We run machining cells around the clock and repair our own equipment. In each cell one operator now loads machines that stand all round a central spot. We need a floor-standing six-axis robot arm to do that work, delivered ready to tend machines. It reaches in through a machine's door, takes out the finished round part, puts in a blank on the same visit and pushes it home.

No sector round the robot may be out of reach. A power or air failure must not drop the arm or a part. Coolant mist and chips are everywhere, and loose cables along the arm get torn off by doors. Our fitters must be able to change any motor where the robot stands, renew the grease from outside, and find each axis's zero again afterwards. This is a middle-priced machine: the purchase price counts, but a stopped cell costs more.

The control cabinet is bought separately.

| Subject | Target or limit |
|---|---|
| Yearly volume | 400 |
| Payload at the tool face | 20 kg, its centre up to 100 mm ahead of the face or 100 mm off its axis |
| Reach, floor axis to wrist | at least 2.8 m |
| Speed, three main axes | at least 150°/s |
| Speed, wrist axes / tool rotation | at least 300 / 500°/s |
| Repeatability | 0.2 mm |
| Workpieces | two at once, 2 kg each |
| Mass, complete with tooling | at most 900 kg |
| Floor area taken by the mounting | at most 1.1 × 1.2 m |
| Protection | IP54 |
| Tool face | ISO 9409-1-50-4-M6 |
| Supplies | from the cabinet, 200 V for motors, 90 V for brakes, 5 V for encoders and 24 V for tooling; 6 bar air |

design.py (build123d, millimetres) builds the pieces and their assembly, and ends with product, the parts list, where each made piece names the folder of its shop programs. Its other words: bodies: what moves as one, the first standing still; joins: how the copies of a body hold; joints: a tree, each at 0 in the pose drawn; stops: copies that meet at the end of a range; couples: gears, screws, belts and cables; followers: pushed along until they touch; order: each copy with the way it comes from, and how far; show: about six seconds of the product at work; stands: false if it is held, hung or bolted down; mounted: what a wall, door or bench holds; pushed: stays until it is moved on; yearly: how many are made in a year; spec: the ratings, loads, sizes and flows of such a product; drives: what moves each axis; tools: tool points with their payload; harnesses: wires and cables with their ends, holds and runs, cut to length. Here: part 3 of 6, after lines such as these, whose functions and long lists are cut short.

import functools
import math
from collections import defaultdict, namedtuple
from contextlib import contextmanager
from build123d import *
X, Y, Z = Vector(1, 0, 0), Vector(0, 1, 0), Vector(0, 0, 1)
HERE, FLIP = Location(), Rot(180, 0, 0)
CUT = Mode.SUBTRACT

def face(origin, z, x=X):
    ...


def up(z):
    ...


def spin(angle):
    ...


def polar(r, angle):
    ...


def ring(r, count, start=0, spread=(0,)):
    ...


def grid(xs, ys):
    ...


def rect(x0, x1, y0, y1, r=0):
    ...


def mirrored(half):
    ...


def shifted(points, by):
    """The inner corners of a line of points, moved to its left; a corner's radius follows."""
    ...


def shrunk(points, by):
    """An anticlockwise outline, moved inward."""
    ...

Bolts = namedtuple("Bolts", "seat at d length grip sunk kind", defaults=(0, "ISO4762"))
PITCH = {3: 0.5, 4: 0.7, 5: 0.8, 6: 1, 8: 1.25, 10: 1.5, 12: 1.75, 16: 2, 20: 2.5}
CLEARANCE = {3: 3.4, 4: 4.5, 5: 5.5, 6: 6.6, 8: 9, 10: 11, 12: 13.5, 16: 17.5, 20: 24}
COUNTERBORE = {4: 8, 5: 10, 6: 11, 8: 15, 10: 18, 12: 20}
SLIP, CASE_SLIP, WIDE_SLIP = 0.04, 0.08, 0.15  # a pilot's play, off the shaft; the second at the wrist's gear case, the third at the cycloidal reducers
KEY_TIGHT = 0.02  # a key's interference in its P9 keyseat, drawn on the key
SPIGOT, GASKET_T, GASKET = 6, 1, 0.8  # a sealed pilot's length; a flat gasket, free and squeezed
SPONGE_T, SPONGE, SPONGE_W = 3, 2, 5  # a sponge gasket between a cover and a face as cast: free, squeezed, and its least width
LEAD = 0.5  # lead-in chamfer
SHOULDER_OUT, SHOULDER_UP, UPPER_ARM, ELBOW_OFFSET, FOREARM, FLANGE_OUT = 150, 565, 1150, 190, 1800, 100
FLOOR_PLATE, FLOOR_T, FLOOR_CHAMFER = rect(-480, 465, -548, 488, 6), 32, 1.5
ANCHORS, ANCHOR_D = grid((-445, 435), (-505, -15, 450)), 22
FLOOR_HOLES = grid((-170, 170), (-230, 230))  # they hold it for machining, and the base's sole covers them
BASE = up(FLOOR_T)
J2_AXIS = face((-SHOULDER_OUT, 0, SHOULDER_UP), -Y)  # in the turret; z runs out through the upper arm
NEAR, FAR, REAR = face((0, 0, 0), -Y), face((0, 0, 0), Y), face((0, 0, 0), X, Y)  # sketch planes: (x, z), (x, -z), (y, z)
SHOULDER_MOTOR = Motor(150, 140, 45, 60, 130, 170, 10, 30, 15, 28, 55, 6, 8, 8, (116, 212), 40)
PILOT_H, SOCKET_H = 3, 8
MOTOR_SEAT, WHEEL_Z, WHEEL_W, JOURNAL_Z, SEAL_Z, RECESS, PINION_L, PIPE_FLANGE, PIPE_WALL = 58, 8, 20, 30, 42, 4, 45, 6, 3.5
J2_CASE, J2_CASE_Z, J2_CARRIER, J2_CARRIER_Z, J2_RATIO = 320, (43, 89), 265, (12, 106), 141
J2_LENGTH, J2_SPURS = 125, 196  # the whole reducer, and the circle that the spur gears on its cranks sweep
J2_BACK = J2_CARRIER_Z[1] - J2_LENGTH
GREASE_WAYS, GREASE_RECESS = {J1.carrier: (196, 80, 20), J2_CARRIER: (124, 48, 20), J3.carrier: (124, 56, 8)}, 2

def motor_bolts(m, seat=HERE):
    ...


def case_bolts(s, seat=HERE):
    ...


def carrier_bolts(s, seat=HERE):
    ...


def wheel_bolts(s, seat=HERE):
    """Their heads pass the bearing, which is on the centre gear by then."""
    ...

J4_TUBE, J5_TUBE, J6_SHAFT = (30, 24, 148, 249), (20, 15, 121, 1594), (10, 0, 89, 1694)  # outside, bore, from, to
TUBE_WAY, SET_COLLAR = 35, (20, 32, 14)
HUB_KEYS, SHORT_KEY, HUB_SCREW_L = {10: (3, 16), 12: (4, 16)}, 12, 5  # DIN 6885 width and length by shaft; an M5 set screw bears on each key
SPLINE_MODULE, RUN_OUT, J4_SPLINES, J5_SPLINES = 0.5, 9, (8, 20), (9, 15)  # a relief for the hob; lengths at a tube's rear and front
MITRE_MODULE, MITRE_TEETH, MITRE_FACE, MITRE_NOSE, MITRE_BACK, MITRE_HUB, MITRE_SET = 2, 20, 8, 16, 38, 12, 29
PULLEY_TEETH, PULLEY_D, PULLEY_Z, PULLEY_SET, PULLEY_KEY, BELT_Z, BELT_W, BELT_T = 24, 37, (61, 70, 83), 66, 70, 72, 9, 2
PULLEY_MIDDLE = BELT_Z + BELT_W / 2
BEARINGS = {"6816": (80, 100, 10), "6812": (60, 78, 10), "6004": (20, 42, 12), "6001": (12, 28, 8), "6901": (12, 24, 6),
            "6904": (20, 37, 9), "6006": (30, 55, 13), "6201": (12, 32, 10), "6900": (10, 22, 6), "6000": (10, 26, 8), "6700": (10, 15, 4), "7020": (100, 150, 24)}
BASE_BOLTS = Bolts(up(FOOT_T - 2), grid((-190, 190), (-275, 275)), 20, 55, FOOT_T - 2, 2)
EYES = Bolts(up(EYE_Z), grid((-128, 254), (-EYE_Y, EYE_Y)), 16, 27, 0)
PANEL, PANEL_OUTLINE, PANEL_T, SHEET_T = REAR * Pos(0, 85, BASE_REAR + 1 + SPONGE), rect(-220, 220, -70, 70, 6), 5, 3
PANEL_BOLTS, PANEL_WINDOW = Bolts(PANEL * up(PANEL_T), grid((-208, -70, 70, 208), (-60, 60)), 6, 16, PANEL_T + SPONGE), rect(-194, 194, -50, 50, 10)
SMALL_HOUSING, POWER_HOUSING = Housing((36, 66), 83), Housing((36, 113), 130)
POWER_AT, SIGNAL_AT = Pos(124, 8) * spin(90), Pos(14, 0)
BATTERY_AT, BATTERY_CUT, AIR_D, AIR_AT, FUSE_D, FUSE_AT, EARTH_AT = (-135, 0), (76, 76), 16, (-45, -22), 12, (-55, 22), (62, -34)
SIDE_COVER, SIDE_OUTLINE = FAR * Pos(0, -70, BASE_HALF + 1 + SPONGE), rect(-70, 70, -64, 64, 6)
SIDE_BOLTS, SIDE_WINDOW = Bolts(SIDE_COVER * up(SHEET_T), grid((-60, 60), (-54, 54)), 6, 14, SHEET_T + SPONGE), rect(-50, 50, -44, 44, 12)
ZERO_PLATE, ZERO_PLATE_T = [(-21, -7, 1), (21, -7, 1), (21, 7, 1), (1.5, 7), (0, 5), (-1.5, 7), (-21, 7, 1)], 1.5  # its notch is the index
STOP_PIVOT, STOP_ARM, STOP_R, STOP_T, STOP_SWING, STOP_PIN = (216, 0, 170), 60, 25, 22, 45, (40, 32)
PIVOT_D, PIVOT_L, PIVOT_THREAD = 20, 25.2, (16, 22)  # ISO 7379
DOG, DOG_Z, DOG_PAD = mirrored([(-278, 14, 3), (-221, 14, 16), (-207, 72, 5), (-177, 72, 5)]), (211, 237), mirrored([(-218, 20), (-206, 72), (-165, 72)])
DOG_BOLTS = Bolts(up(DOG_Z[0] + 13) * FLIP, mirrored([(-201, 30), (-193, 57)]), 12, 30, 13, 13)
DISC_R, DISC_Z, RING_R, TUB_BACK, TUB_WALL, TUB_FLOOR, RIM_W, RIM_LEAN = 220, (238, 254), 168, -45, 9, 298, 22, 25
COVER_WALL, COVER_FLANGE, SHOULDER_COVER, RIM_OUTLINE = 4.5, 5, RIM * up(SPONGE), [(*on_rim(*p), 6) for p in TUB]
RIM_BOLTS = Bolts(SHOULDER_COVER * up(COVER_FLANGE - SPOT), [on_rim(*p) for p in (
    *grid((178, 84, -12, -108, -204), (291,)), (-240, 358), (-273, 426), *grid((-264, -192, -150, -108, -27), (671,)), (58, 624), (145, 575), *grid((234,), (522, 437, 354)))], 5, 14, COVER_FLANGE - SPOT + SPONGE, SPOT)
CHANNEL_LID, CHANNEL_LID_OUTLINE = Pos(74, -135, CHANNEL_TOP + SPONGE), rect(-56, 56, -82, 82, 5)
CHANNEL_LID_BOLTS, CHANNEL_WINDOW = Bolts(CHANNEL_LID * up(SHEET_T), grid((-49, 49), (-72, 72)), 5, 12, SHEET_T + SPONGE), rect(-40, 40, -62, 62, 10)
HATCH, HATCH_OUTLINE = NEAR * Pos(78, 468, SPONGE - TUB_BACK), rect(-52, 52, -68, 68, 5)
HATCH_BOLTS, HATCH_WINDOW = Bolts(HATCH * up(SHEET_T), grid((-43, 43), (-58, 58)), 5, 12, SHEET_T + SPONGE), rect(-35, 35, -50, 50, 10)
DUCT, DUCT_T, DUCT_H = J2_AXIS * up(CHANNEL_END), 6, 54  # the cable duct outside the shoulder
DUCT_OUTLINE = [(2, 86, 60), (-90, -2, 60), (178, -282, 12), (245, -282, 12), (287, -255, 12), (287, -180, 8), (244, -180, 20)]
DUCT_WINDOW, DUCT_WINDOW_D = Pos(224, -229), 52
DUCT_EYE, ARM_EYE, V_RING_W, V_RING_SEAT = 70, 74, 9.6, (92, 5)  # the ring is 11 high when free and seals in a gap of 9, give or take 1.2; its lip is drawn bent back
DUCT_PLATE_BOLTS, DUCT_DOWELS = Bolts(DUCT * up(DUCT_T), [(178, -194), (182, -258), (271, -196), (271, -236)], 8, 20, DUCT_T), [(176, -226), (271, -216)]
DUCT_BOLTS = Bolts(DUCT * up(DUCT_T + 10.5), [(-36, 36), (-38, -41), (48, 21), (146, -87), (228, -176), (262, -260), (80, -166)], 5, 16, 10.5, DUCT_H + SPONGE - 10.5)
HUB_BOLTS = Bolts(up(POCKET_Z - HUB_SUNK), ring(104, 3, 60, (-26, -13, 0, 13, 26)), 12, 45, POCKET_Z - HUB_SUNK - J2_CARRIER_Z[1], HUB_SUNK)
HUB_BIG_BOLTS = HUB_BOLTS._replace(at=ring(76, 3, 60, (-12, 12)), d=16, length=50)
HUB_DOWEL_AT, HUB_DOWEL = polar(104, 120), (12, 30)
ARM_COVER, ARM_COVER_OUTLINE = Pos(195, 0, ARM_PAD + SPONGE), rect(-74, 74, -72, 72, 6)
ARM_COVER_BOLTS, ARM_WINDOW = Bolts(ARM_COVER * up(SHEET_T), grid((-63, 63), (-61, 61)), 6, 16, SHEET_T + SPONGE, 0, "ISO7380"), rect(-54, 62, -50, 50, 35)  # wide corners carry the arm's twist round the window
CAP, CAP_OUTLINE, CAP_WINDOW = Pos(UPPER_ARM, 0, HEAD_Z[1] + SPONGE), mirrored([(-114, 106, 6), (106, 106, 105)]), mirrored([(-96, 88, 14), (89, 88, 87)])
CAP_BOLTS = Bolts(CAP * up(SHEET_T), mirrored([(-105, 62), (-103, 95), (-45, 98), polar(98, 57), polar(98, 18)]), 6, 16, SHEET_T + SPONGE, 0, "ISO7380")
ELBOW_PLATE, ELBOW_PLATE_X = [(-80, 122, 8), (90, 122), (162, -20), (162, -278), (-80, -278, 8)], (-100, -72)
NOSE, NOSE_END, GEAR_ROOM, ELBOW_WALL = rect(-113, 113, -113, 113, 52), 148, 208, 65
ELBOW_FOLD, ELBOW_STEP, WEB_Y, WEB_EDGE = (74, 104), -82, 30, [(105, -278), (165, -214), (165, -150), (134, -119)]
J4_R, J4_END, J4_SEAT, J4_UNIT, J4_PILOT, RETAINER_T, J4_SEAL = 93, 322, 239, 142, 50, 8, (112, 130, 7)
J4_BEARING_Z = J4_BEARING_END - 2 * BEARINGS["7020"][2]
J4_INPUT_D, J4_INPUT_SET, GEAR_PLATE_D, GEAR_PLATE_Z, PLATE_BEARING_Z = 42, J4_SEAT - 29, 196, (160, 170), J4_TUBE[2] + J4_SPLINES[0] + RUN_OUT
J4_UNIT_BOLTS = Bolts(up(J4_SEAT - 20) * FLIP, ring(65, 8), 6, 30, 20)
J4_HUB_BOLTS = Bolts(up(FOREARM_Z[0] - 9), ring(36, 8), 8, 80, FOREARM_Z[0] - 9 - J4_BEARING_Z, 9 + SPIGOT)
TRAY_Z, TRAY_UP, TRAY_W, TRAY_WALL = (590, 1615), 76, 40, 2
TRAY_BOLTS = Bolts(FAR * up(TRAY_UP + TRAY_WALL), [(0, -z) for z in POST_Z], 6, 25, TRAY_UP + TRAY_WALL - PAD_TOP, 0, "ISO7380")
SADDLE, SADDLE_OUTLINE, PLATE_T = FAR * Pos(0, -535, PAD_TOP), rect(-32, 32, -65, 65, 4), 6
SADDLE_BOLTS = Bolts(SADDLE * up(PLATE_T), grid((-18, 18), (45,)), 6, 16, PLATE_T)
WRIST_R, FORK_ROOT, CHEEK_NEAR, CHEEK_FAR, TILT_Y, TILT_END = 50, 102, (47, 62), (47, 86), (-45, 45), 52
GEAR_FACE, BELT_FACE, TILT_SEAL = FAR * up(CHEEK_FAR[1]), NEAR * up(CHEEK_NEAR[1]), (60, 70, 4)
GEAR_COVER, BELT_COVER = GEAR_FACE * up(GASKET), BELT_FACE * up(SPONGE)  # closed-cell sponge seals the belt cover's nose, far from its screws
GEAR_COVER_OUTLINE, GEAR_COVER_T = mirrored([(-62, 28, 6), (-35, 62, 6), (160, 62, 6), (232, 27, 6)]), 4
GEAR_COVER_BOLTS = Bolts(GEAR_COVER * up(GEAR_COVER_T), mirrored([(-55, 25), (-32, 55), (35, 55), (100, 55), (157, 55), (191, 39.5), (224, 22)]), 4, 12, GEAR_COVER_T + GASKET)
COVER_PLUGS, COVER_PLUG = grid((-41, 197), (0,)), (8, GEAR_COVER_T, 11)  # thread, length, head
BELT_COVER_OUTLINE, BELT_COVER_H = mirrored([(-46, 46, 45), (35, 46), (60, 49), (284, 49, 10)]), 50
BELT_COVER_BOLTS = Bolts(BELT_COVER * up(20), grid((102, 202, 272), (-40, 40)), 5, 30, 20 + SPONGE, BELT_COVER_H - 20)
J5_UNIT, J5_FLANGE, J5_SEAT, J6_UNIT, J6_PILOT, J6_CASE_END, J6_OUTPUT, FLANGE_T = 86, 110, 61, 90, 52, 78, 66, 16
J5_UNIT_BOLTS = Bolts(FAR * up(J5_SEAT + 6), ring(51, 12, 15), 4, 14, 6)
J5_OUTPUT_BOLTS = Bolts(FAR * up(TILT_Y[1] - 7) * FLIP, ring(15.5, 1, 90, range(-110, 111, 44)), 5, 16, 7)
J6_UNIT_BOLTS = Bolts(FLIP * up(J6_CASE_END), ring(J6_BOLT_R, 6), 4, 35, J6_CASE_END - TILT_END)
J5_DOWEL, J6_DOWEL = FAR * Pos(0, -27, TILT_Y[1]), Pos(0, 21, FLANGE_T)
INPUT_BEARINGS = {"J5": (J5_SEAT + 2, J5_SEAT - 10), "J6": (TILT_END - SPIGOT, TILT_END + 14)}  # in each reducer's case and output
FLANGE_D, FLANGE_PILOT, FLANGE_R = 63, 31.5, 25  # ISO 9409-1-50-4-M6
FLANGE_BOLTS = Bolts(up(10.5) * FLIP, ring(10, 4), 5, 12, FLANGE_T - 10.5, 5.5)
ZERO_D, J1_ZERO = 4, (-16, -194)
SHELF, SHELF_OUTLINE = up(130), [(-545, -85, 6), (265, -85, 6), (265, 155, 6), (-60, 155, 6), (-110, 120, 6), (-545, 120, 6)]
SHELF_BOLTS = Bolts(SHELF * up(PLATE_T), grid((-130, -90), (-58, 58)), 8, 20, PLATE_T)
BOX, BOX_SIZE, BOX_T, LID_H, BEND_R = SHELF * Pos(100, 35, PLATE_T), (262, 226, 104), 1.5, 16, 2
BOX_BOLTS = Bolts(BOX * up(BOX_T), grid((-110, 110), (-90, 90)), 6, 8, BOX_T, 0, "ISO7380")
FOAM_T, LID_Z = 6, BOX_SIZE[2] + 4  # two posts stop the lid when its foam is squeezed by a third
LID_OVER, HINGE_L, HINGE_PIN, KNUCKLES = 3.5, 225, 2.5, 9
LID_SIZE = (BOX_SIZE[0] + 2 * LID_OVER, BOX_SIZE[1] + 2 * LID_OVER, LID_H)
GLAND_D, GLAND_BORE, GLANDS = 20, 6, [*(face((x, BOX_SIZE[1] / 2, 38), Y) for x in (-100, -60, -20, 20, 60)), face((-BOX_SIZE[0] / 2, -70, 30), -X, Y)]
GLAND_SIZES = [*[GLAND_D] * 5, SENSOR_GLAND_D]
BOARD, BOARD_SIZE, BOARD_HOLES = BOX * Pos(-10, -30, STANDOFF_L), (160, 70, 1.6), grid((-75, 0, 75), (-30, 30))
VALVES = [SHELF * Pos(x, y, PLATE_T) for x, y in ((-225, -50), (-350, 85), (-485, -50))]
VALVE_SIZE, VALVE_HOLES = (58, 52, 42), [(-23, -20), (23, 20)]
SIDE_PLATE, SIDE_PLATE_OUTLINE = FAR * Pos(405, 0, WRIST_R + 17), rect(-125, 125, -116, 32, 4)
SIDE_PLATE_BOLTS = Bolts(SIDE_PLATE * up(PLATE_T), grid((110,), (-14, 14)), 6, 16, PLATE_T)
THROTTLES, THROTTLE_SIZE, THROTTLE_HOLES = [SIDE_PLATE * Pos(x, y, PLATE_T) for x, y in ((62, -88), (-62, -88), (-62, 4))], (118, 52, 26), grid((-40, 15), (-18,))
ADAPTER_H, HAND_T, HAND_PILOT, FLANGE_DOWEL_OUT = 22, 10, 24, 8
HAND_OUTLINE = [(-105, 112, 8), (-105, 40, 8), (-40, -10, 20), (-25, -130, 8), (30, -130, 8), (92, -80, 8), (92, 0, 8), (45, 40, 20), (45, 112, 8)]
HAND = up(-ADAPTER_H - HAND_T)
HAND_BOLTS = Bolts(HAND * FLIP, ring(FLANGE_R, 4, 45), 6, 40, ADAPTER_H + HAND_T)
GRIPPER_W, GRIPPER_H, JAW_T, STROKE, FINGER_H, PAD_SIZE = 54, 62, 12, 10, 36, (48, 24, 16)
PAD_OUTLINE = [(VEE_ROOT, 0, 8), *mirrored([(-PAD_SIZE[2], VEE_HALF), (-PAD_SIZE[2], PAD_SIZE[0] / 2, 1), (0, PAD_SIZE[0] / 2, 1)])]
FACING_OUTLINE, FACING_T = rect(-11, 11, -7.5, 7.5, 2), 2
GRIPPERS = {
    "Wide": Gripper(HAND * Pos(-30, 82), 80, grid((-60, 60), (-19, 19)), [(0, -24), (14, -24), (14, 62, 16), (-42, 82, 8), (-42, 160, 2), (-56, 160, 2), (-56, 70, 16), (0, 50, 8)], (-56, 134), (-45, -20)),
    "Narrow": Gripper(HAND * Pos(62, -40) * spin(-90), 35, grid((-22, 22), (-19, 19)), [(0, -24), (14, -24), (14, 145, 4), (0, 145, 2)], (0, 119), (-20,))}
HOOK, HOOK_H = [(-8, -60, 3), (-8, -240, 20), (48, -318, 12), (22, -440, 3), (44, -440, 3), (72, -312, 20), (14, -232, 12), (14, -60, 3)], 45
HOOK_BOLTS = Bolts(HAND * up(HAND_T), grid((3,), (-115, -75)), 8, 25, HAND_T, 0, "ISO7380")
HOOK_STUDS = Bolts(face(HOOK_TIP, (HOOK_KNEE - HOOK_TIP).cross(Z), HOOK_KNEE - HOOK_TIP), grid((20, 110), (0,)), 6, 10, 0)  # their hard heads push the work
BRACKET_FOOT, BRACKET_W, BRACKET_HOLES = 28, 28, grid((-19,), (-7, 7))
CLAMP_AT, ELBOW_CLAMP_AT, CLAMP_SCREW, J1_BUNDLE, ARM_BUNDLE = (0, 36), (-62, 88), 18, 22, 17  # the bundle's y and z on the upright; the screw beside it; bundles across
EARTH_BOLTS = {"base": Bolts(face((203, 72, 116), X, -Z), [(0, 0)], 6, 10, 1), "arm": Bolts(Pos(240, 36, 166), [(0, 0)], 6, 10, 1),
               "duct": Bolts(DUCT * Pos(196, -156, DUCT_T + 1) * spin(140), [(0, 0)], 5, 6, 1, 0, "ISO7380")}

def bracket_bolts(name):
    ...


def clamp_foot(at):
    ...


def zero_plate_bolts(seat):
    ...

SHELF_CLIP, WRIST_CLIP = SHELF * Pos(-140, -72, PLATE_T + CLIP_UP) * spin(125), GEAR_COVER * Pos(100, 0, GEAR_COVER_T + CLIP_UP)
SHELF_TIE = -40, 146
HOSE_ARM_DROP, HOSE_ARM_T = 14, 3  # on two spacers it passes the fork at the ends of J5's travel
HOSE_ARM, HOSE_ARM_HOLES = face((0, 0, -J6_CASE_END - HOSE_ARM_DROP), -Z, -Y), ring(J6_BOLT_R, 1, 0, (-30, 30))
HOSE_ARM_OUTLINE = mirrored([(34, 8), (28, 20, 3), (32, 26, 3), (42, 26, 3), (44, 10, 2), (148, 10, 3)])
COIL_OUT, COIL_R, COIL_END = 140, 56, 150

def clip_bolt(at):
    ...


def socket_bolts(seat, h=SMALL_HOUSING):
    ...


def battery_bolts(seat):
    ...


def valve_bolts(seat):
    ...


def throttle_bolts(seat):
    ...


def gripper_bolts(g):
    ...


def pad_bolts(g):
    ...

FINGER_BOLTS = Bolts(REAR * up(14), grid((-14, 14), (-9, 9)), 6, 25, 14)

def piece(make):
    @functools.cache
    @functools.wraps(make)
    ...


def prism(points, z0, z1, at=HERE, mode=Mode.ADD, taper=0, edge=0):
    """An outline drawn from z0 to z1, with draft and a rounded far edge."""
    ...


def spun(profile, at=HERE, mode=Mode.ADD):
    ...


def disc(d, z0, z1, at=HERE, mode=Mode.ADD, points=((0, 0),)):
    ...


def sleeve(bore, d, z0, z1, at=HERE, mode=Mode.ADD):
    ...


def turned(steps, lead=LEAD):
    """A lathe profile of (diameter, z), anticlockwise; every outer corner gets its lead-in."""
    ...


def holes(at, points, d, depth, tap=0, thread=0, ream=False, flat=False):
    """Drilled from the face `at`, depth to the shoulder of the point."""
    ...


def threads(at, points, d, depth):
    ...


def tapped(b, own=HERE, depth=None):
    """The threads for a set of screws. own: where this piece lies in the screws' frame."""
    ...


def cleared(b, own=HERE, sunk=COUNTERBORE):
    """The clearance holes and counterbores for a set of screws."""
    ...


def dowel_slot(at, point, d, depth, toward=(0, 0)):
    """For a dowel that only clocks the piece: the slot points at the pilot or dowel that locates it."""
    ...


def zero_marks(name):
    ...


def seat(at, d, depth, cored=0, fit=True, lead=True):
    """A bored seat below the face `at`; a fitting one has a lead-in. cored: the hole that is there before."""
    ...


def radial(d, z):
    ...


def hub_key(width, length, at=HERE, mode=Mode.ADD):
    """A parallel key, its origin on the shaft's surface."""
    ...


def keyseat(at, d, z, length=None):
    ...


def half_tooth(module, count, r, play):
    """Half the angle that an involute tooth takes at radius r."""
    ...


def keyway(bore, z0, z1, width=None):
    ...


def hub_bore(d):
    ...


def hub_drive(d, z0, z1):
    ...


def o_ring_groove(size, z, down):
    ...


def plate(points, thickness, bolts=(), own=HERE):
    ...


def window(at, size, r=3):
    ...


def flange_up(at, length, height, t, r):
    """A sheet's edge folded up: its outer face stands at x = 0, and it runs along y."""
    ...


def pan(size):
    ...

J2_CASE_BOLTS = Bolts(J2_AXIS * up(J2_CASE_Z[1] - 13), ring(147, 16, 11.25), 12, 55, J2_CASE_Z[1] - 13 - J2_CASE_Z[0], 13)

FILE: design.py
@piece
def make_tool_flange():  # ISO 9409-1-50-4-M6
    with BuildPart() as flange:
        turned([(FLANGE_D, 0), (FLANGE_D, FLANGE_T), (8, FLANGE_T), (8, 5), (FLANGE_PILOT, 5), (FLANGE_PILOT, 0)])
        cleared(FLANGE_BOLTS)
        tapped(HAND_BOLTS)
        holes(FLIP, [(FLANGE_R, 0)], 6, 9, ream=True)
        holes(J6_DOWEL, [(0, 0)], 6, FLANGE_T + 2, ream=True)
        zero_marks("flange")
    return flange.part


@piece
def make_hand_adapter():
    with BuildPart() as adapter:
        turned([(HAND_PILOT - SLIP, -ADAPTER_H - RECESS), (HAND_PILOT - SLIP, -ADAPTER_H), (FLANGE_D, -ADAPTER_H), (FLANGE_D, 0), (FLANGE_PILOT - SLIP, 0), (FLANGE_PILOT - SLIP, RECESS),
                (16, RECESS), (16, -ADAPTER_H - RECESS)])
        holes(up(-ADAPTER_H) * FLIP, HAND_BOLTS.at, CLEARANCE[6], ADAPTER_H + 1)
        holes(up(-ADAPTER_H) * FLIP, [(FLANGE_R, 0)], 6, ADAPTER_H + 2, ream=True)
        dowel_slot(HERE, (FLANGE_R, 0), 6, FLANGE_DOWEL_OUT + 1)
    return adapter.part


@piece
def make_stop_sleeve():
    d, height = STOP_PIN
    with BuildPart() as pin:
        turned([(d, 0), (d, height), (21, height), (21, 0)])
    return pin.part


# ================================================================ plates and sheet
@piece
def make_floor_plate():
    with BuildPart() as floor:
        plate(FLOOR_PLATE, FLOOR_T)
        holes(BASE, ANCHORS, ANCHOR_D, FLOOR_T + 1)
        chamfer(floor.faces().sort_by(Axis.Z)[-1].edges(), FLOOR_CHAMFER)
        holes(BASE, FLOOR_HOLES, 6, FLOOR_T + 1)
        tapped(BASE_BOLTS, BASE.inverse(), FLOOR_T + 6)
    return floor.part


@piece
def make_connector_panel():
    with BuildPart() as panel:
        plate(PANEL_OUTLINE, PANEL_T, [PANEL_BOLTS], PANEL)
        for at, housing in ((POWER_AT, POWER_HOUSING), (SIGNAL_AT, SMALL_HOUSING)):
            window(at, housing.cut)
            tapped(socket_bolts(at * up(PANEL_T), housing), depth=PANEL_T + 2)
        window(Pos(BATTERY_AT), BATTERY_CUT)
        tapped(battery_bolts(Pos(*BATTERY_AT, PANEL_T)), depth=PANEL_T + 2)
        for at, d in ((AIR_AT, AIR_D + 0.5), (FUSE_AT, FUSE_D + 0.5), (EARTH_AT, CLEARANCE[6])):
            holes(up(PANEL_T), [at], d, PANEL_T + 1)
    return panel.part


@piece
def make_side_cover():
    with BuildPart() as cover:
        plate(SIDE_OUTLINE, SHEET_T, [SIDE_BOLTS], SIDE_COVER)
    return cover.part


@piece
def make_channel_lid():
    with BuildPart() as lid:
        plate(CHANNEL_LID_OUTLINE, SHEET_T, [CHANNEL_LID_BOLTS], CHANNEL_LID)
    return lid.part


@piece
def make_turret_hatch():
    with BuildPart() as hatch:
        plate(HATCH_OUTLINE, SHEET_T, [HATCH_BOLTS], HATCH)
    return hatch.part


@piece
def make_duct_plate():
    with BuildPart() as back:
        plate(DUCT_OUTLINE, DUCT_T, [DUCT_PLATE_BOLTS], DUCT)
        for at, d in ((HERE, DUCT_EYE), (DUCT_WINDOW, DUCT_WINDOW_D)):
            seat(at * up(DUCT_T), d, DUCT_T + 0.5, d - 3)
        holes(up(DUCT_T), DUCT_DOWELS[:1], 6, DUCT_T + 2, ream=True)
        dowel_slot(up(DUCT_T), DUCT_DOWELS[1], 6, DUCT_T + 0.5, DUCT_DOWELS[0])
        for b in (DUCT_BOLTS, bracket_bolts("duct"), EARTH_BOLTS["duct"]):
            tapped(b, DUCT, DUCT_T + 3)
    return back.part


@piece
def make_arm_cover():
    with BuildPart() as cover:
        plate(ARM_COVER_OUTLINE, SHEET_T, [ARM_COVER_BOLTS], ARM_COVER)
    return cover.part


CAP_PLUG = (40, -62)


@piece
def make_elbow_cap():
    with BuildPart() as cap:
        plate(CAP_OUTLINE, SHEET_T, [CAP_BOLTS], CAP)
        holes(up(SHEET_T), [CAP_PLUG], 16, SHEET_T + 1)
    return cap.part


@piece
def make_gear_cover():
    with BuildPart() as cover:
        plate(GEAR_COVER_OUTLINE, GEAR_COVER_T, [GEAR_COVER_BOLTS], GEAR_COVER)
        tapped(clip_bolt(WRIST_CLIP), GEAR_COVER)
        threads(up(GEAR_COVER_T), COVER_PLUGS, COVER_PLUG[0], GEAR_COVER_T + 3)
    return cover.part


GEAR_OPENING, BELT_OPENING = mirrored([(-50, 22, 4), (-28, 49, 4), (155, 49, 4), (219, 18, 4)]), mirrored([(-38, 34, 33), (276, 34, 8)])
FOAM_OUTLINE, FOAM_OPENING = (mirrored([(side * (BOX_SIZE[0] / 2 - inset), BOX_SIZE[1] / 2 - inset, 2) for side in (-1, 1)]) for inset in (-1.5, 8))
DUCT_OPENING, RIM_OPENING = shrunk(DUCT_OUTLINE, SPONGE_W), shrunk(RIM_OUTLINE, RIM_W + 1)


def gasket(edge, opening, thickness, bolts=(), own=HERE):
    with BuildPart() as sheet:
        plate(edge, thickness, bolts, own)
        prism(opening, -1, thickness + 1, mode=CUT)
    return sheet.part


@piece
def make_gear_cover_gasket():
    return gasket(GEAR_COVER_OUTLINE, GEAR_OPENING, GASKET_T, [GEAR_COVER_BOLTS], GEAR_FACE)


@piece
def make_belt_cover_gasket():
    return gasket(BELT_COVER_OUTLINE, BELT_OPENING, SPONGE_T, [BELT_COVER_BOLTS._replace(sunk=0)], BELT_COVER)


@piece
def make_lid_gasket():
    return gasket(FOAM_OUTLINE, FOAM_OPENING, FOAM_T)


@piece
def make_panel_gasket():
    return gasket(PANEL_OUTLINE, PANEL_WINDOW, SPONGE_T, [PANEL_BOLTS], PANEL)


@piece
def make_side_cover_gasket():
    return gasket(SIDE_OUTLINE, SIDE_WINDOW, SPONGE_T, [SIDE_BOLTS], SIDE_COVER)


@piece
def make_channel_lid_gasket():
    return gasket(CHANNEL_LID_OUTLINE, CHANNEL_WINDOW, SPONGE_T, [CHANNEL_LID_BOLTS], CHANNEL_LID)


@piece
def make_turret_hatch_gasket():
    return gasket(HATCH_OUTLINE, HATCH_WINDOW, SPONGE_T, [HATCH_BOLTS], HATCH)


@piece
def make_duct_cover_gasket():
    return gasket(DUCT_OUTLINE, DUCT_OPENING, SPONGE_T)


@piece
def make_shoulder_cover_gasket():
    return gasket(RIM_OUTLINE, RIM_OPENING, SPONGE_T, [RIM_BOLTS._replace(sunk=0)], SHOULDER_COVER)


@piece
def make_arm_cover_gasket():
    return gasket(ARM_COVER_OUTLINE, ARM_WINDOW, SPONGE_T, [ARM_COVER_BOLTS], ARM_COVER)


@piece
def make_elbow_cap_gasket():
    return gasket(CAP_OUTLINE, CAP_WINDOW, SPONGE_T, [CAP_BOLTS], CAP)


@piece
def make_stop_lever():
    with BuildPart() as lever:
        with BuildSketch(), Locations((STOP_ARM / 2, 0)):
            SlotCenterToCenter(STOP_ARM, 2 * STOP_R)
        extrude(amount=STOP_T)
        holes(up(STOP_T), [(0, 0)], PIVOT_D, STOP_T + 0.5, ream=True)
        threads(up(STOP_T), [(STOP_ARM, 0)], 20, STOP_T + 1)
    return lever.part


@piece
def make_stop_dog():
    with BuildPart() as dog:
        prism(DOG, *DOG_Z)
        cleared(DOG_BOLTS)
    return dog.part


def upright(y, z):
    """A cable bracket's upright above its bend, for a clamp at y and z."""
    half, root, knee = BRACKET_W / 2, 2 * SHEET_T + 1, z - CLAMP_SCREW - 12
    side = lambda s: [(s * half, root), *([(s * half, root + 12, 4), (y + s * half, knee, 4)] if y else []), (y + s * half, z + 6, 4)]
    return [*side(1), *side(-1)[::-1]]


def cable_bracket(clamp):
    with BuildPart() as bracket:
        prism(rect(-BRACKET_FOOT, -2 * SHEET_T, -BRACKET_W / 2, BRACKET_W / 2), 0, SHEET_T)
        flange_up(HERE, BRACKET_W, 3 * SHEET_T, SHEET_T, SHEET_T)
        prism(upright(*clamp), -SHEET_T, 0, REAR)
        holes(up(SHEET_T), BRACKET_HOLES, CLEARANCE[5], SHEET_T + 1)
        holes(clamp_foot(clamp), [(CLAMP_SCREW, 0)], CLEARANCE[5], SHEET_T + 1)
    return bracket.part


@piece
def make_cable_bracket():
    return cable_bracket(CLAMP_AT)


@piece
def make_elbow_bracket():
    return cable_bracket(ELBOW_CLAMP_AT)


@piece
def make_zero_plate():
    with BuildPart() as index:
        plate(ZERO_PLATE, ZERO_PLATE_T, [zero_plate_bolts(HERE)])
        holes(up(ZERO_PLATE_T), [(0, 0)], ZERO_D + 1, ZERO_PLATE_T + 1)
    return index.part


@piece
def make_hose_arm():
    with BuildPart() as arm:
        plate(HOSE_ARM_OUTLINE, HOSE_ARM_T)
        holes(up(HOSE_ARM_T), HOSE_ARM_HOLES, CLEARANCE[4], HOSE_ARM_T + 1)
    return arm.part


LID_POSTS = grid((-80, 80), (-95,))


@piece
def make_equipment_shelf():
    with BuildPart() as shelf:
        plate(SHELF_OUTLINE, PLATE_T, [SHELF_BOLTS], SHELF)
        for b in (BOX_BOLTS, clip_bolt(SHELF_CLIP), *map(valve_bolts, VALVES)):
            tapped(b, SHELF)
        threads(SHELF.inverse() * BOX, LID_POSTS, 5, PLATE_T + 2)
        holes(up(PLATE_T), [SHELF_TIE], 6, PLATE_T + 1)
    return shelf.part


BOARD_POSTS = [tuple((BOX.inverse() * BOARD * Pos(*p)).position)[:2] for p in BOARD_HOLES]


@piece
def make_junction_box():
    with BuildPart() as box:
        pan(BOX_SIZE)
        cleared(BOX_BOLTS, BOX)
        holes(up(BOX_T), LID_POSTS, CLEARANCE[5], BOX_T + 1)
        holes(up(BOX_T), BOARD_POSTS, 4.2, BOX_T + 1)
        for at, d in zip(GLANDS, GLAND_SIZES):
            holes(at, [(0, 0)], d + 0.5, BOX_T + 1)
    return box.part


@piece
def make_box_lid():
    with BuildPart() as lid:
        pan(LID_SIZE)
        holes(up(BOX_T), [(x, -y) for x, y in LID_POSTS], CLEARANCE[5], BOX_T + 1)
    return lid.part


TRAY = Pos(0, TRAY_UP + TRAY_W / 2, TRAY_Z[0])


@piece
def make_cable_tray():
    with BuildPart() as tray:
        with BuildSketch():
            Rectangle(TRAY_W, TRAY_W)
            Rectangle(TRAY_W - 2 * TRAY_WALL, TRAY_W - 2 * TRAY_WALL, mode=CUT)
        extrude(amount=TRAY_Z[1] - TRAY_Z[0])
        holes(TRAY.inverse() * FAR * up(TRAY_UP + TRAY_W), TRAY_BOLTS.at, 13, TRAY_WALL + 1)
        cleared(TRAY_BOLTS, TRAY)
    return tray.part


@piece
def make_saddle_plate():
    with BuildPart() as saddle:
        plate(SADDLE_OUTLINE, PLATE_T, [SADDLE_BOLTS], SADDLE)
    return saddle.part


@piece
def make_side_plate():
    with BuildPart() as side:
        plate(SIDE_PLATE_OUTLINE, PLATE_T, [SIDE_PLATE_BOLTS], SIDE_PLATE)
        for at in THROTTLES:
            tapped(throttle_bolts(at), SIDE_PLATE)
    return side.part

@piece
def make_hand_plate():
    with BuildPart() as hand:
        plate(HAND_OUTLINE, HAND_T, [HOOK_BOLTS, *map(gripper_bolts, GRIPPERS.values())], HAND)
        holes(up(HAND_T), HAND_BOLTS.at, CLEARANCE[6], HAND_T + 1)
        holes(up(HAND_T), [(0, 0)], HAND_PILOT, HAND_T + 2, ream=True)
        dowel_slot(up(HAND_T), (FLANGE_R, 0), 6, HAND_T + 0.5)
        holes(up(HAND_T), [polar(COIL_R + side, COIL_END) for side in (-10, 10)], 10, HAND_T + 1)
    return hand.part


def finger(g):
    with BuildPart() as arm:
        prism(g.finger, -FINGER_H / 2, FINGER_H / 2)
        cleared(FINGER_BOLTS)
        cleared(pad_bolts(g))
    return arm.part


@piece
def make_wide_finger():
    return finger(GRIPPERS["Wide"])


@piece
def make_narrow_finger():
    return finger(GRIPPERS["Narrow"])


@piece
def make_finger_pad():
    g = GRIPPERS["Wide"]
    with BuildPart() as pad:
        prism(PAD_OUTLINE, -PAD_SIZE[1] / 2, PAD_SIZE[1] / 2)
        tapped(pad_bolts(g), Pos(*g.pad))
    return pad.part


@piece
def make_pad_facing():
    with BuildPart() as facing:
        plate(FACING_OUTLINE, FACING_T)
    return facing.part


@piece
def make_pusher_arm():
    with BuildPart() as hook:
        prism(HOOK, -HOOK_H, 0)
        tapped(HOOK_BOLTS, HAND)
        tapped(HOOK_STUDS)
    return hook.part


@piece
def make_terminal_board():
    with BuildPart() as board:
        with BuildSketch():
            Rectangle(*BOARD_SIZE[:2])
            with Locations(*BOARD_HOLES):
                Circle(1.6, mode=CUT)
        extrude(amount=BOARD_SIZE[2])
    return board.part


# ================================================================ bought parts
def hexagon(across):
    return ring(across / math.sqrt(3), 6)


def bolt_holes(b, own=HERE):
    """A bought unit's through holes and counterbores."""
    disc(CLEARANCE[b.d], -b.grip - 1, 0, own.inverse() * b.seat, CUT, b.at)
    if b.sunk:
        disc(COUNTERBORE[b.d], 0, b.sunk + 1, own.inverse() * b.seat, CUT, b.at)


def nut_holes(b):
    disc(b.d, -b.length - 1, -b.grip, b.seat, CUT, b.at)


def thread(d, a, b, male=False, pitch=None):
    return {"male": male, "d": d, "pitch": pitch or PITCH[d], "from": tuple(a), "to": tuple(b)}


def nut_threads(*sets):
    return [thread(b.d, (b.seat * Pos(*p, -b.grip)).position, (b.seat * Pos(*p, -b.length - 1)).position) for b in sets for p in b.at]


def make_screw(kind, d, length):
    with BuildPart() as screw:
        shank = [(0, -length), (0.45 * d, -length), (d / 2, -length + 0.05 * d), (d / 2, 0)]
        if kind == "ISO4762":
            r, top, key = {3: 5.5, 4: 7, 5: 8.5, 6: 10, 8: 13, 10: 16}.get(d, 1.5 * d) / 2, d, 0.8 * d
            spun([*shank, (r, 0), (r, 0.9 * d), (r - 0.1 * d, d), (0, d)])
        else:
            r, top, key = 0.88 * d, 0.55 * d, 0.65 * d
            spun([*shank, (r, 0), (r, top, 0.45 * d), (0, top)])
        prism(hexagon(key), top, 0.4 * top, mode=CUT)
    return screw.part


def make_set_screw(d, length):
    with BuildPart() as screw:
        spun([(0, -length), (d / 2 - 0.6, -length), (d / 2, 0.6 - length), (d / 2, 0), (0, 0)])
        prism(hexagon(d / 2), 0, -0.4 * length, mode=CUT)
    return screw.part


def make_hub_key(width, length):
    with BuildPart() as key:
        hub_key(width + KEY_TIGHT, length)
    return key.part


def make_set_collar():
    with BuildPart() as collar:
        sleeve(*SET_COLLAR[:2], 0, SET_COLLAR[2])
        disc(6, 0, SET_COLLAR[1], radial(0, SET_COLLAR[2] / 2), CUT)
    return collar.part


def make_sealing_cap():
    with BuildPart() as cap:
        disc(BEARINGS["6900"][1], -7, 0)
        disc(BEARINGS["6900"][1] - 4, -5.5, 0, mode=CUT)
    return cap.part


def make_cap_plug():
    with BuildPart() as plug:
        spun([(0, 0), (6.8, 0), (6.8, -9), (7.45, -9), (8.35, -SHEET_T - 0.8), (7.95, -SHEET_T), (7.95, 0), (10, 0), (10, 1.5, 1), (0, 1.5)])
        for angle in (0, 60, 120):
            prism(rect(-9, 9, -0.9, 0.9), -9, -0.8, spin(angle), CUT)
    return plug.part


def make_ring(bore, d, height):
    with BuildPart() as part:
        sleeve(bore, d, 0, height)
    return part.part


def make_nut(d, across, height):
    with BuildPart() as nut:
        prism(hexagon(across), 0, height)
        disc(d, 0, height, mode=CUT)
    return nut.part


def make_bearing_ring(name, outer):
    bore, d, width = BEARINGS[name]
    race, land = bore / 2 + 0.16 * (d - bore), d / 2 - 0.13 * (d - bore)
    track = lambda r: [(r, 0.3 * width), (r - 0.12 * width, width / 2), (r, 0.7 * width)]
    with BuildPart() as part:
        if outer:
            r = d / 2
            spun([(r, width), (r, 0), (land, 0), (land, 0.3), (race + 0.05, 0.3), *track(race + 0.05), (race + 0.05, width - 0.3), (land, width - 0.3), (land, width)])
        else:
            r = bore / 2
            spun([(r, 0), (race, 0), *track(race), (race, width), (r, width)])
    return part.part


def make_lip_seal(bore, d, width):
    r, t = bore / 2, min(1, (d - bore) / 10)
    with BuildPart() as seal:
        spun([(d / 2, 0), (d / 2, width), (r + 1.5 * t, width), (r, 2 * t), (r + t, t), (r + 2.5 * t, t), (r + 2.5 * t, width - 1.5 * t), (d / 2 - 1.5 * t, width - 1.5 * t), (d / 2 - 1.5 * t, 0)])
    return seal.part


def make_v_ring():
    r, stretch = DUCT_EYE / 2, 0.7
    with BuildPart() as seal:
        spun([(r - stretch, 0), (r + 4.5, 0), (r + 6, 5), (r + 1.8, 5.6), (r + 6.4, V_RING_W - 0.8), (r + 5.5, V_RING_W), (r - stretch, 6.6)])
    return seal.part


def make_o_ring(bore, cord):
    with BuildPart() as part:
        Torus((bore + cord) / 2, cord / 2)
    return part.part


def make_eye_bolt():  # DIN 580 M16
    with BuildPart() as bolt:
        spun([(0, -EYES.length), (7, -EYES.length), (8, 1 - EYES.length), (8, 0), (17.5, 0), (17.5, 6), (4, 12), (0, 12)])
        with Locations(up(32) * NEAR):
            Torus(24.5, 7)
    return bolt.part


def make_shoulder_screw():
    (d, length), r = PIVOT_THREAD, PIVOT_D / 2 - 0.03
    with BuildPart() as screw:
        spun([(0, -length), (d / 2, -length), (d / 2, 0), (r, 0), (r, PIVOT_L), (15, PIVOT_L), (15, PIVOT_L + 14, 1), (0, PIVOT_L + 14)])
        prism(hexagon(10), PIVOT_L + 14, PIVOT_L + 6, mode=CUT)
    return screw.part


def make_buffer(d, height, stud):
    with BuildPart() as buffer:
        spun([(0, -10), (stud / 2, -10), (stud / 2, 0), (d / 2, 0), (d / 2, height, 4), (0, height)])
    return buffer.part


def make_plug(d, length, head):
    with BuildPart() as plug:
        spun([(0, -length), (d / 2, -length), (d / 2, 0), (head / 2, 0), (head / 2, 3, 1), (0, 3)])
        prism(hexagon(5), 3, -1, mode=CUT)
    return plug.part


def make_gland(d, bore, length):
    with BuildPart() as gland:
        spun([(0, -length), (d / 2, -length), (d / 2, 8), (d / 2 + 1.5, 8), (d / 2 + 1.5, 24, 4), (0, 24)])
        prism(hexagon(d + 4), 0, 5)
        disc(bore, -length, 24, mode=CUT)
    return gland.part


def make_fuse_holder():
    with BuildPart() as holder:
        spun([(0, -30), (5, -30), (5, -12), (FUSE_D / 2, -12), (FUSE_D / 2, 0), (8, 0), (8, 3), (6.5, 3), (6.5, 11, 1), (0, 11)])
    return holder.part


def make_bulkhead_socket(h):
    end = h.pitch / 2
    with BuildPart() as socket:
        prism(rect(-21.5, 21.5, -end - 5, end + 5, 4), 0, 5)
        prism(rect(-21, 21, 5 - end, end - 5, 4), 5, 29)
        prism(rect(-17, 17, 9.5 - end, end - 9.5, 4), 0, -16)
        prism(rect(-17, 17, 10 - end, end - 10, 3), 29, 27, mode=CUT)
        for s in (1, -1):
            prism(rect(s * 21, s * 25, 17 - end, end - 17), 14, 34, edge=1)
        bolt_holes(socket_bolts(HERE, h))
    return socket.part


CELLS, CELL_SIZE = grid((-17.6, 17.6), (-17.6, 17.6)), (33, 61)


def make_battery_box():
    with BuildPart() as box:
        prism(rect(-49, 49, -49, 49, 5), 0, 2)
        prism(rect(-37.5, 37.5, -37.5, 37.5, 4), 0, -50)
        disc(34.4, -47, 2, mode=CUT, points=CELLS)
        bolt_holes(battery_bolts(HERE))
    return box.part


def make_battery_cap():
    with BuildPart() as cap:
        prism(rect(-49, 49, -49, 49, 5), 2, 5)
        prism(rect(-38, 38, -38, 38, 8), 5, 18, edge=3)
        disc(34.4, 2, 14, mode=CUT, points=CELLS)
        bolt_holes(battery_bolts(HERE))
    return cap.part


def motor_seal(m):
    return m.pilot + 2, 2 if m.pilot > 100 else 1.5


def octagon(square, diagonal):
    h, c = square / 2, diagonal * math.sqrt(2) - square / 2
    return mirrored([(-h, c), (-c, h), (c, h), (h, c)])


def motor_body(m, z0, z1):
    prism(octagon(m.square - 1, m.pcd / 2), z0, z1)
    disc(COUNTERBORE[m.bolt] + 1, z0, z1, mode=CUT, points=motor_bolts(m).at)


def socket_at(m, k):
    """The mouth of a motor's power (0) or encoder (1) socket."""
    on_cap = m.sockets[k] > m.stator + m.brake
    return face((m.square * (0.36 if on_cap else 0.5) + SOCKET_H, 0, m.sockets[k]), X, Z)


def make_motor_stator(m):
    with BuildPart() as stator:
        prism(octagon(m.square, m.pcd / 2 + m.bolt + 2), 0, m.flange)
        disc(m.pilot - SLIP, -PILOT_H, 0)
        motor_body(m, m.flange, m.stator)
        for k in (k for k in (0, 1) if m.sockets[k] < m.stator):
            disc((m.plug - 3, 14)[k], -SOCKET_H - 2, 0, socket_at(m, k))
        spun([(0, -PILOT_H), (m.shaft / 2 + 3.03, -PILOT_H), (m.shaft / 2 + 3.03, 16), (0.3 * m.square, 16), (0.3 * m.square, m.stator), (0, m.stator)], mode=CUT)
        o_ring_groove(motor_seal(m), 0, False)
        bolt_holes(motor_bolts(m))
    return stator.part


def make_motor_brake(m):
    with BuildPart() as brake:
        motor_body(m, m.stator, m.stator + m.brake)
        disc(12.06, m.stator, m.stator + m.brake, mode=CUT)
    return brake.part


def make_motor_encoder(m):
    z = m.stator + m.brake
    with BuildPart() as encoder:
        prism(octagon(0.72 * m.square, 0.4 * m.square), z, z + m.cap, edge=5)
        if m.sockets[1] > z:
            disc(14, -SOCKET_H - 2, 0, socket_at(m, 1))
        disc(13, z, z + 11, mode=CUT)
    return encoder.part


def key_shape(m, width, mode=Mode.ADD):
    prism(rect(-width / 2, width / 2, 3 - m.shaft_l, -m.collar - 3, m.key / 2 - 0.1), m.shaft / 2 - 0.6 * m.key, m.shaft / 2 + 0.4 * m.key, REAR, mode)


def make_motor_rotor(m):
    r, core = m.shaft / 2, 0.3 * m.square - 0.5
    with BuildPart() as rotor:
        spun([(0, -m.shaft_l), (r - LEAD, -m.shaft_l), (r, LEAD - m.shaft_l), (r, -m.collar), (r + 3, -m.collar), (r + 3, 16.1), (core, 16.1), (core, m.stator - 0.1),
              (6, m.stator - 0.1), (6, m.stator + m.brake + 10), (0, m.stator + m.brake + 10)])
        key_shape(m, m.key, CUT)
        disc(m.draw, -m.shaft_l, 18 - m.shaft_l, mode=CUT)
    return rotor.part


def make_key(m):
    with BuildPart() as key:
        key_shape(m, m.key + KEY_TIGHT)
    return key.part


def reducer_seals(carrier):
    """The O-rings of case and carrier; the carrier's lies inside its screws."""
    return (carrier + (8 if carrier == J2_CARRIER else 3), 2), (GREASE_WAYS[carrier][0], 2)


def reducer_case(d, carrier, z0, z1):
    middle, r = (z0 + z1) / 2, carrier / 2 + 0.03
    spun([(r, z0), (d / 2 - WIDE_SLIP / 2, z0, 1), (d / 2 - WIDE_SLIP / 2, z1, 1), (r, z1), (r, middle + 10), (r - 8, middle + 10), (r - 8, middle - 10), (r, middle - 10)])


def reducer_carrier(d, z0, z1, middle):
    r = d / 2 - WIDE_SLIP / 2
    spun([(0, z0), (r, z0, 1), (r, middle - 10.05), (r - 8.5, middle - 10.05), (r - 8.5, middle + 10.05), (r, middle + 10.05), (r, z1, 1), (0, z1)])
    _, way_r, way_d = GREASE_WAYS[d]
    disc(way_d, z1 - J2_LENGTH, z1, mode=CUT, points=ring(way_r, 3))


def make_hollow_case(s):
    with BuildPart() as case:
        reducer_case(s.case, s.carrier, -s.case_l, 0)
        o_ring_groove(reducer_seals(s.carrier)[0], 0, True)
        bolt_holes(case_bolts(s))
    return case.part


def make_hollow_carrier(s):
    with BuildPart() as carrier:
        reducer_carrier(s.carrier, -s.carrier_l, -RECESS, -s.case_l / 2)
        disc(s.pipe + 4, -s.carrier_l, 0, mode=CUT)
        disc(s.sleeve + 0.06, -40.1, 0, mode=CUT)
        o_ring_groove(reducer_seals(s.carrier)[1], -s.carrier_l, False)
        nut_holes(carrier_bolts(s))
    return carrier.part


def make_hollow_input(s):
    with BuildPart() as sun:
        sleeve(s.pipe + 4, s.sleeve - SLIP, -40, WHEEL_Z + 2)
        nut_holes(wheel_bolts(s))
    return sun.part


def make_j2_case():
    with BuildPart() as case:
        reducer_case(J2_CASE, J2_CARRIER, *J2_CASE_Z)
        o_ring_groove(reducer_seals(J2_CARRIER)[0], J2_CASE_Z[0], False)
        bolt_holes(J2_CASE_BOLTS, J2_AXIS)
    return case.part


def make_j2_carrier():
    with BuildPart() as carrier:
        disc(J2_SPURS, J2_BACK, J2_CARRIER_Z[0])
        reducer_carrier(J2_CARRIER, *J2_CARRIER_Z, sum(J2_CASE_Z) / 2)
        disc(47, J2_BACK, J2_CASE_Z[0], mode=CUT)
        o_ring_groove(reducer_seals(J2_CARRIER)[1], J2_CARRIER_Z[1], True)
        nut_holes(HUB_BOLTS)
        nut_holes(HUB_BIG_BOLTS)
        disc(HUB_DOWEL[0], -HUB_DOWEL[1] / 2, 0, up(J2_CARRIER_Z[1]), CUT, [HUB_DOWEL_AT])
    return carrier.part


J2_DRAW_BOLT = Bolts(up(-SHOULDER_MOTOR.shaft_l - 11) * FLIP, [(0, 0)], SHOULDER_MOTOR.draw, 25, 11, 14)


def make_j2_input_gear():
    m = SHOULDER_MOTOR
    with BuildPart() as gear:
        disc(46, -m.shaft_l - 25, -m.collar)
        disc(m.shaft, -m.shaft_l - 1, 0, mode=CUT)
        keyway(m.shaft, -m.shaft_l, 0, m.key)
        bolt_holes(J2_DRAW_BOLT)
    return gear.part


# The wrist reducers have their sizes' catalogue envelopes: 142 across at J4, 110 x 24 at J5 and 90 x 38 at J6. Pilots, screw circles and the J4 input's spline are as the maker orders them
def make_j4_unit(part):
    with BuildPart() as unit:
        if part == "case":
            sleeve(100.06, J4_UNIT - SLIP, J4_SEAT - 20, J4_SEAT)
            sleeve(J4_INPUT_D + 0.06, 102, J4_SEAT - 20, J4_SEAT - 16)
            bolt_holes(J4_UNIT_BOLTS)
        elif part == "output":
            spun([(J4_INPUT_D / 2 + 0.03, J4_SEAT), (40.1, J4_SEAT), (40.1, J4_SEAT - 15), (50, J4_SEAT - 15), (50, J4_SEAT + 2), (56, J4_SEAT + 2), (56, J4_BEARING_Z), (J4_INPUT_D / 2 + 0.03, J4_BEARING_Z)])
            disc(J4_PILOT, J4_BEARING_Z - SPIGOT - 1, J4_BEARING_Z, mode=CUT)
            nut_holes(J4_HUB_BOLTS)
        else:
            sleeve(J4_TUBE[0], J4_INPUT_D, J4_INPUT_SET - 9, J4_TUBE[3])
            sleeve(J4_TUBE[0], 80, J4_SEAT - 15.9, J4_SEAT - 0.1)
            sleeve(hub_bore(J4_TUBE[0]), J4_INPUT_D, J4_TUBE[3] - J4_SPLINES[1], J4_TUBE[3])
            disc(5, 0, J4_INPUT_D, radial(0, J4_INPUT_SET), CUT)
            hub_drive(J4_TUBE[0], J4_TUBE[3] - J4_SPLINES[1], J4_TUBE[3])
    return unit.part


def input_bearing_seat(at, z, toward):
    _, d, width = BEARINGS["6901"]
    disc(d, z, z + width, at, CUT)
    disc(d - 4, z + toward, z + width + toward, at, CUT)


def make_j5_unit(part):
    with BuildPart() as unit:
        if part == "case":
            spun([(34.03, TILT_Y[1] + 3), (J5_UNIT / 2 - SLIP / 2, TILT_Y[1] + 3), (J5_UNIT / 2 - SLIP / 2, J5_SEAT), (J5_FLANGE / 2, J5_SEAT), (J5_FLANGE / 2, J5_SEAT + 6), (6.03, J5_SEAT + 6),
                  (6.03, J5_SEAT + 2), (34.03, J5_SEAT + 2)], FAR)
            disc(34, J5_SEAT + 6, J5_SEAT + 8, FAR)
            input_bearing_seat(FAR, INPUT_BEARINGS["J5"][0], 1)
            bolt_holes(J5_UNIT_BOLTS)
        elif part == "output":
            disc(68, TILT_Y[1], J5_SEAT - 4, FAR)
            disc(18 - SLIP, TILT_Y[1] - 5, TILT_Y[1], FAR)
            input_bearing_seat(FAR, INPUT_BEARINGS["J5"][1], -1)
            nut_holes(J5_OUTPUT_BOLTS)
            disc(6, 0, 6, J5_DOWEL, CUT)
        else:
            disc(62, J5_SEAT - 3.9, J5_SEAT + 1.9, FAR)
            disc(12, INPUT_BEARINGS["J5"][1], PULLEY_Z[2], FAR)
            keyseat(FAR, 12, PULLEY_MIDDLE - 0.5, SHORT_KEY)
    return unit.part


J6_OUTPUT_BOLTS = FLANGE_BOLTS._replace(seat=up(-FLANGE_OUT) * FLANGE_BOLTS.seat)


def make_j6_unit(part):
    end = FLANGE_OUT - FLANGE_T
    with BuildPart() as unit:
        if part == "case":
            spun([(6.03, TILT_END - SPIGOT), (J6_PILOT / 2 - SLIP / 2, TILT_END - SPIGOT), (J6_PILOT / 2 - SLIP / 2, TILT_END), (J6_UNIT / 2, TILT_END), (J6_UNIT / 2, J6_CASE_END), (J6_OUTPUT / 2 + 0.03, J6_CASE_END),
                  (J6_OUTPUT / 2 + 0.03, TILT_END + 4), (6.03, TILT_END + 4)], FLIP)
            input_bearing_seat(FLIP, INPUT_BEARINGS["J6"][0], 5)
            bolt_holes(J6_UNIT_BOLTS)
        elif part == "output":
            disc(J6_OUTPUT, TILT_END + 14, end, FLIP)
            disc(8 - SLIP, end, end + 4, FLIP)
            input_bearing_seat(FLIP, INPUT_BEARINGS["J6"][1], 1)
            nut_holes(J6_OUTPUT_BOLTS)
            disc(6, 0, 6, up(-FLANGE_OUT) * J6_DOWEL, CUT)
        else:
            disc(49, TILT_END + 4.1, TILT_END + 13.9, FLIP)
            disc(12, MITRE_NOSE, INPUT_BEARINGS["J6"][1] + BEARINGS["6901"][2], FLIP)
            keyseat(FLIP, 12, MITRE_SET)
    return unit.part


def make_mitre_gear(bore):
    """The pitch cone's apex is the origin, and a tooth lies on +x."""
    m, cone = MITRE_MODULE, MITRE_MODULE * MITRE_TEETH / math.sqrt(2)
    small, hub = 1 - MITRE_FACE / cone, (bore + MITRE_HUB) / 2
    back_cone = lambda h, y=0: Vector((cone + h) / math.sqrt(2), y, (cone - h) / math.sqrt(2))
    tip, foot, virtual = back_cone(m), back_cone(-1.6 * m), MITRE_TEETH * math.sqrt(2)
    flank = [polar(cone + h * m, 180 / virtual - math.degrees(half_tooth(m, virtual, cone + h * m, 0.16))) for h in (-1.25, -0.5, 0, 0.6, 1.3)]
    gap = [back_cone(x - cone, y) for x, y in mirrored(flank)]
    tool = Solid.make_loft([Wire.make_polygon([p * k for p in gap]) for k in (small - 0.05, 1.05)], ruled=True)
    with BuildPart() as gear:
        spun([(hub_bore(bore) / 2, foot.Z * small), *((p.X, p.Z) for p in (foot * small, tip * small, tip, foot)), (hub, foot.Z), (hub, MITRE_BACK - 1), (bore / 2 + 2.5, MITRE_BACK - 1),
              (bore / 2 + 2.5, MITRE_BACK), (hub_bore(bore) / 2, MITRE_BACK)])
        disc(5, 0, 30, radial(0, MITRE_SET), CUT)
        hub_drive(bore, 0, MITRE_BACK)
        add([tool.moved(spin(360 * (k + 0.5) / MITRE_TEETH)) for k in range(MITRE_TEETH)], mode=CUT)
    return gear.part


def make_pulley(flange, hub=True):
    (z0, z1, z2), r = PULLEY_Z, PULLEY_D / 2
    with BuildPart() as pulley:
        sleeve(12, PULLEY_D, z1, z2)
        if hub:
            spun([(6, z0), (8.5, z0), (8.5, z0 + 1), (12, z0 + 1), (12, z1), (6, z1)])
        disc(5, 0, 30, radial(0, PULLEY_SET if hub else PULLEY_MIDDLE), CUT)
        keyway(12, z0, z2)
        disc(3.2, z1, z2, mode=CUT, points=ring(r - 0.5, PULLEY_TEETH, 7.5))
        for z in (z1, z2 - 1) * flange:
            sleeve(PULLEY_D - 6, PULLEY_D + 5, z, z + 1)
    return pulley.part


def make_belt(centres, roller):
    first, second, roller, reach = Vector(), Vector(centres, 0), Vector(roller), (PULLEY_D + BEARINGS["6201"][1]) / 2 + BELT_T
    u, v = ((roller - c).normalized().rotate(Axis.Z, s * math.degrees(math.acos(reach / (roller - c).length))) for c, s in ((first, 1), (second, -1)))
    with BuildPart() as belt:
        with BuildSketch():
            for r, mode in ((PULLEY_D / 2 + BELT_T, Mode.ADD), (PULLEY_D / 2, CUT)):
                with BuildLine():
                    arcs = [ThreePointArc(first - Y * r, first - X * r, first + u * r), ThreePointArc(*(roller + w * (r - reach) for w in (u, Y, v))),
                            ThreePointArc(second + v * r, second + X * r, second - Y * r)]
                    for a, b in zip(arcs, [*arcs[1:], arcs[0]]):
                        Line(a @ 1, b @ 0)
                make_face(mode=mode)
        extrude(amount=BELT_W)
    return belt.part


def make_lid_post():
    height = LID_Z - BOX_T
    with BuildPart() as post:
        prism(hexagon(10), 0, height)
        disc(5, -7, 0)
        disc(5, height - 12, height, mode=CUT)
    return post.part


def hinge_leaf(blade, web, first, bore):
    """The pin lies on the x axis, and every second knuckle is this leaf's."""
    with BuildPart() as leaf:
        prism(blade, -HINGE_L / 2, HINGE_L / 2, REAR)
        for k in range(first, KNUCKLES, 2):
            x0, x1 = (HINGE_L * (j / KNUCKLES - 0.5) for j in (k + 0.02 * first, k + 1 - 0.02 * first))
            disc(HINGE_PIN + 2, x0, x1, REAR)
            prism(web, x0, x1, REAR)
        disc(bore, -HINGE_L / 2, HINGE_L / 2, REAR, CUT)
    return leaf.part


def make_box_leaf():
    return hinge_leaf(rect(-LID_OVER, 1 - LID_OVER, -15, 0), rect(-LID_OVER, 0, -1, 0), 0, HINGE_PIN)


def make_lid_leaf():
    return hinge_leaf(rect(0, 1, 2.5, 15), rect(0, 1, 0, 3), 1, HINGE_PIN + 0.1)


def make_elbow_cover_seal():
    def band(*line):
        return [*line[1:-1], *list(shifted(line, SPONGE_W))[::-1]]

    proud = (SPONGE + SPONGE_T) / 2  # drawn free, midway between housing and cover
    (wall, web), front, step = (x + SPONGE for x in ELBOW_FOLD), ELBOW_PLATE_X[1] + proud, ELBOW_STEP + proud
    back, top, bottom = front - SPONGE_T, ELBOW_PLATE[1][1], ELBOW_PLATE[3][1]
    wall_y, web_y = proud - ELBOW_WALL, proud - WEB_Y
    with BuildPart() as strip:
        prism(band((-99, bottom), (web_y, bottom), *ELBOW_PLATE[3:0:-1], (wall_y, top), (-99, top)), back, front, REAR)
        prism(band((wall, bottom), (wall, step - SPONGE_T), (wall, top), (back, top), (-99, top)), -wall_y, SPONGE_T - wall_y, NEAR)
        prism([(wall - SPONGE_W, wall_y), (wall, wall_y), (web, web_y), (web - SPONGE_W, web_y)], step - SPONGE_T, step)
        prism(band((-99, bottom), (back, bottom), *WEB_EDGE, (web, WEB_EDGE[-1][1]), (web, step), (web, top)), -web_y, SPONGE_T - web_y, NEAR)
    return strip.part


def make_clip(bundle, width, screw_at, hole):
    """The bundle runs along y through the origin, and the foot lies on a plate below it."""
    r = bundle / 2 + 2
    with BuildPart() as clip:
        disc(2 * r, -width / 2, width / 2, NEAR)
        prism(rect(0, screw_at + 7, -width / 2, width / 2), -r, 2 - r)
        disc(bundle, -width, width, NEAR, CUT)
        disc(hole, -r - 1, 2 - r, Pos(screw_at, 0), CUT)
    return clip.part


def make_tray_plug(bore):
    inner = TRAY_W / 2 - TRAY_WALL
    rib = inner + 0.4
    with BuildPart() as plug:
        prism(rect(1 - inner, inner - 1, 1 - inner, inner - 1, 2), -14, 0)
        for z in (-12, -8, -4):
            prism(rect(-rib, rib, -rib, rib, 2), z, z + 1.2)
        prism(rect(-21, 21, -21, 21, 3), 0, 10, edge=2)
        disc(bore, -14, 10, mode=CUT)
    return plug.part


VALVE_PORTS = {"in": face((VALVE_SIZE[0] / 2 + 16, 0, 20), X, Y), "on": face((-VALVE_SIZE[0] / 2 - 16, 14, 20), -X, Y), "out": face((-VALVE_SIZE[0] / 2 - 16, -14, 20), -X, Y),
               "coil": face((30, 0, 62), X, Y)}  # "in" and "on" are the two ends of the sub-base's supply gallery
VALVE_EXHAUST, G_EIGHTH, PLUG_STEM = face((VALVE_SIZE[0] / 2, -16, 10), X, Y), (9.73, 0.907, 6), (6, 16)  # G1/8: across, pitch, length


def make_valve():
    length, width, height = VALVE_SIZE
    with BuildPart() as valve:
        prism(rect(-length / 2, length / 2, -width / 2, width / 2, 2), 0, height)
        prism(rect(-18, 18, -22, 22, 5), height, height + 38, edge=3)
        for at in VALVE_PORTS.values():
            prism(hexagon(14), -18, -6, at)
            disc(12, -6, 0, at)
        disc(PLUG_STEM[0], -PLUG_STEM[1], 0, VALVE_PORTS["on"], CUT)
        disc(G_EIGHTH[0], -G_EIGHTH[2] - 2, 0, VALVE_EXHAUST, CUT)
        bolt_holes(valve_bolts(HERE))
    return valve.part


def make_silencer():
    d, _, length = G_EIGHTH
    with BuildPart() as silencer:
        spun([(0, -length), (d / 2, -length), (d / 2, 0), (5.5, 4), (4, 17, 2), (0, 17)])
        prism(hexagon(13), 0, 4)
        disc(5, -length, 12, mode=CUT)
    return silencer.part


def make_blanking_plug():
    d, length = PLUG_STEM
    with BuildPart() as plug:
        spun([(0, -length), (d / 2 + 0.02, -length, 0.8), (d / 2 + 0.02, 6), (4.5, 6), (4.5, 14, 1), (0, 14)])
    return plug.part


THROTTLE_ELBOWS = {"in": (42, -THROTTLE_SIZE[1] / 2 - 10, 13), "out": (-22, -THROTTLE_SIZE[1] / 2 - 10, 13)}
THROTTLE_PORTS = {port: face(at, (-0.8, 0, 0.6), Y) * up(16) for port, at in THROTTLE_ELBOWS.items()}


def make_throttle_valve():
    length, width, height = THROTTLE_SIZE
    with BuildPart() as valve:
        prism(rect(-length / 2, length / 2, -width / 2, width / 2, 2), 0, height, edge=1)
        disc(20, height - 4, height, Pos(45, 4), CUT)
        prism(rect(29.5, 30.5, -width, width), height - 1, height, mode=CUT)  # the seam of its end block
        for port, at in THROTTLE_ELBOWS.items():
            prism(hexagon(13), -11, 7, face(at, -Y))
            disc(10, -16, 0, THROTTLE_PORTS[port])
        bolt_holes(throttle_bolts(HERE))
    return valve.part
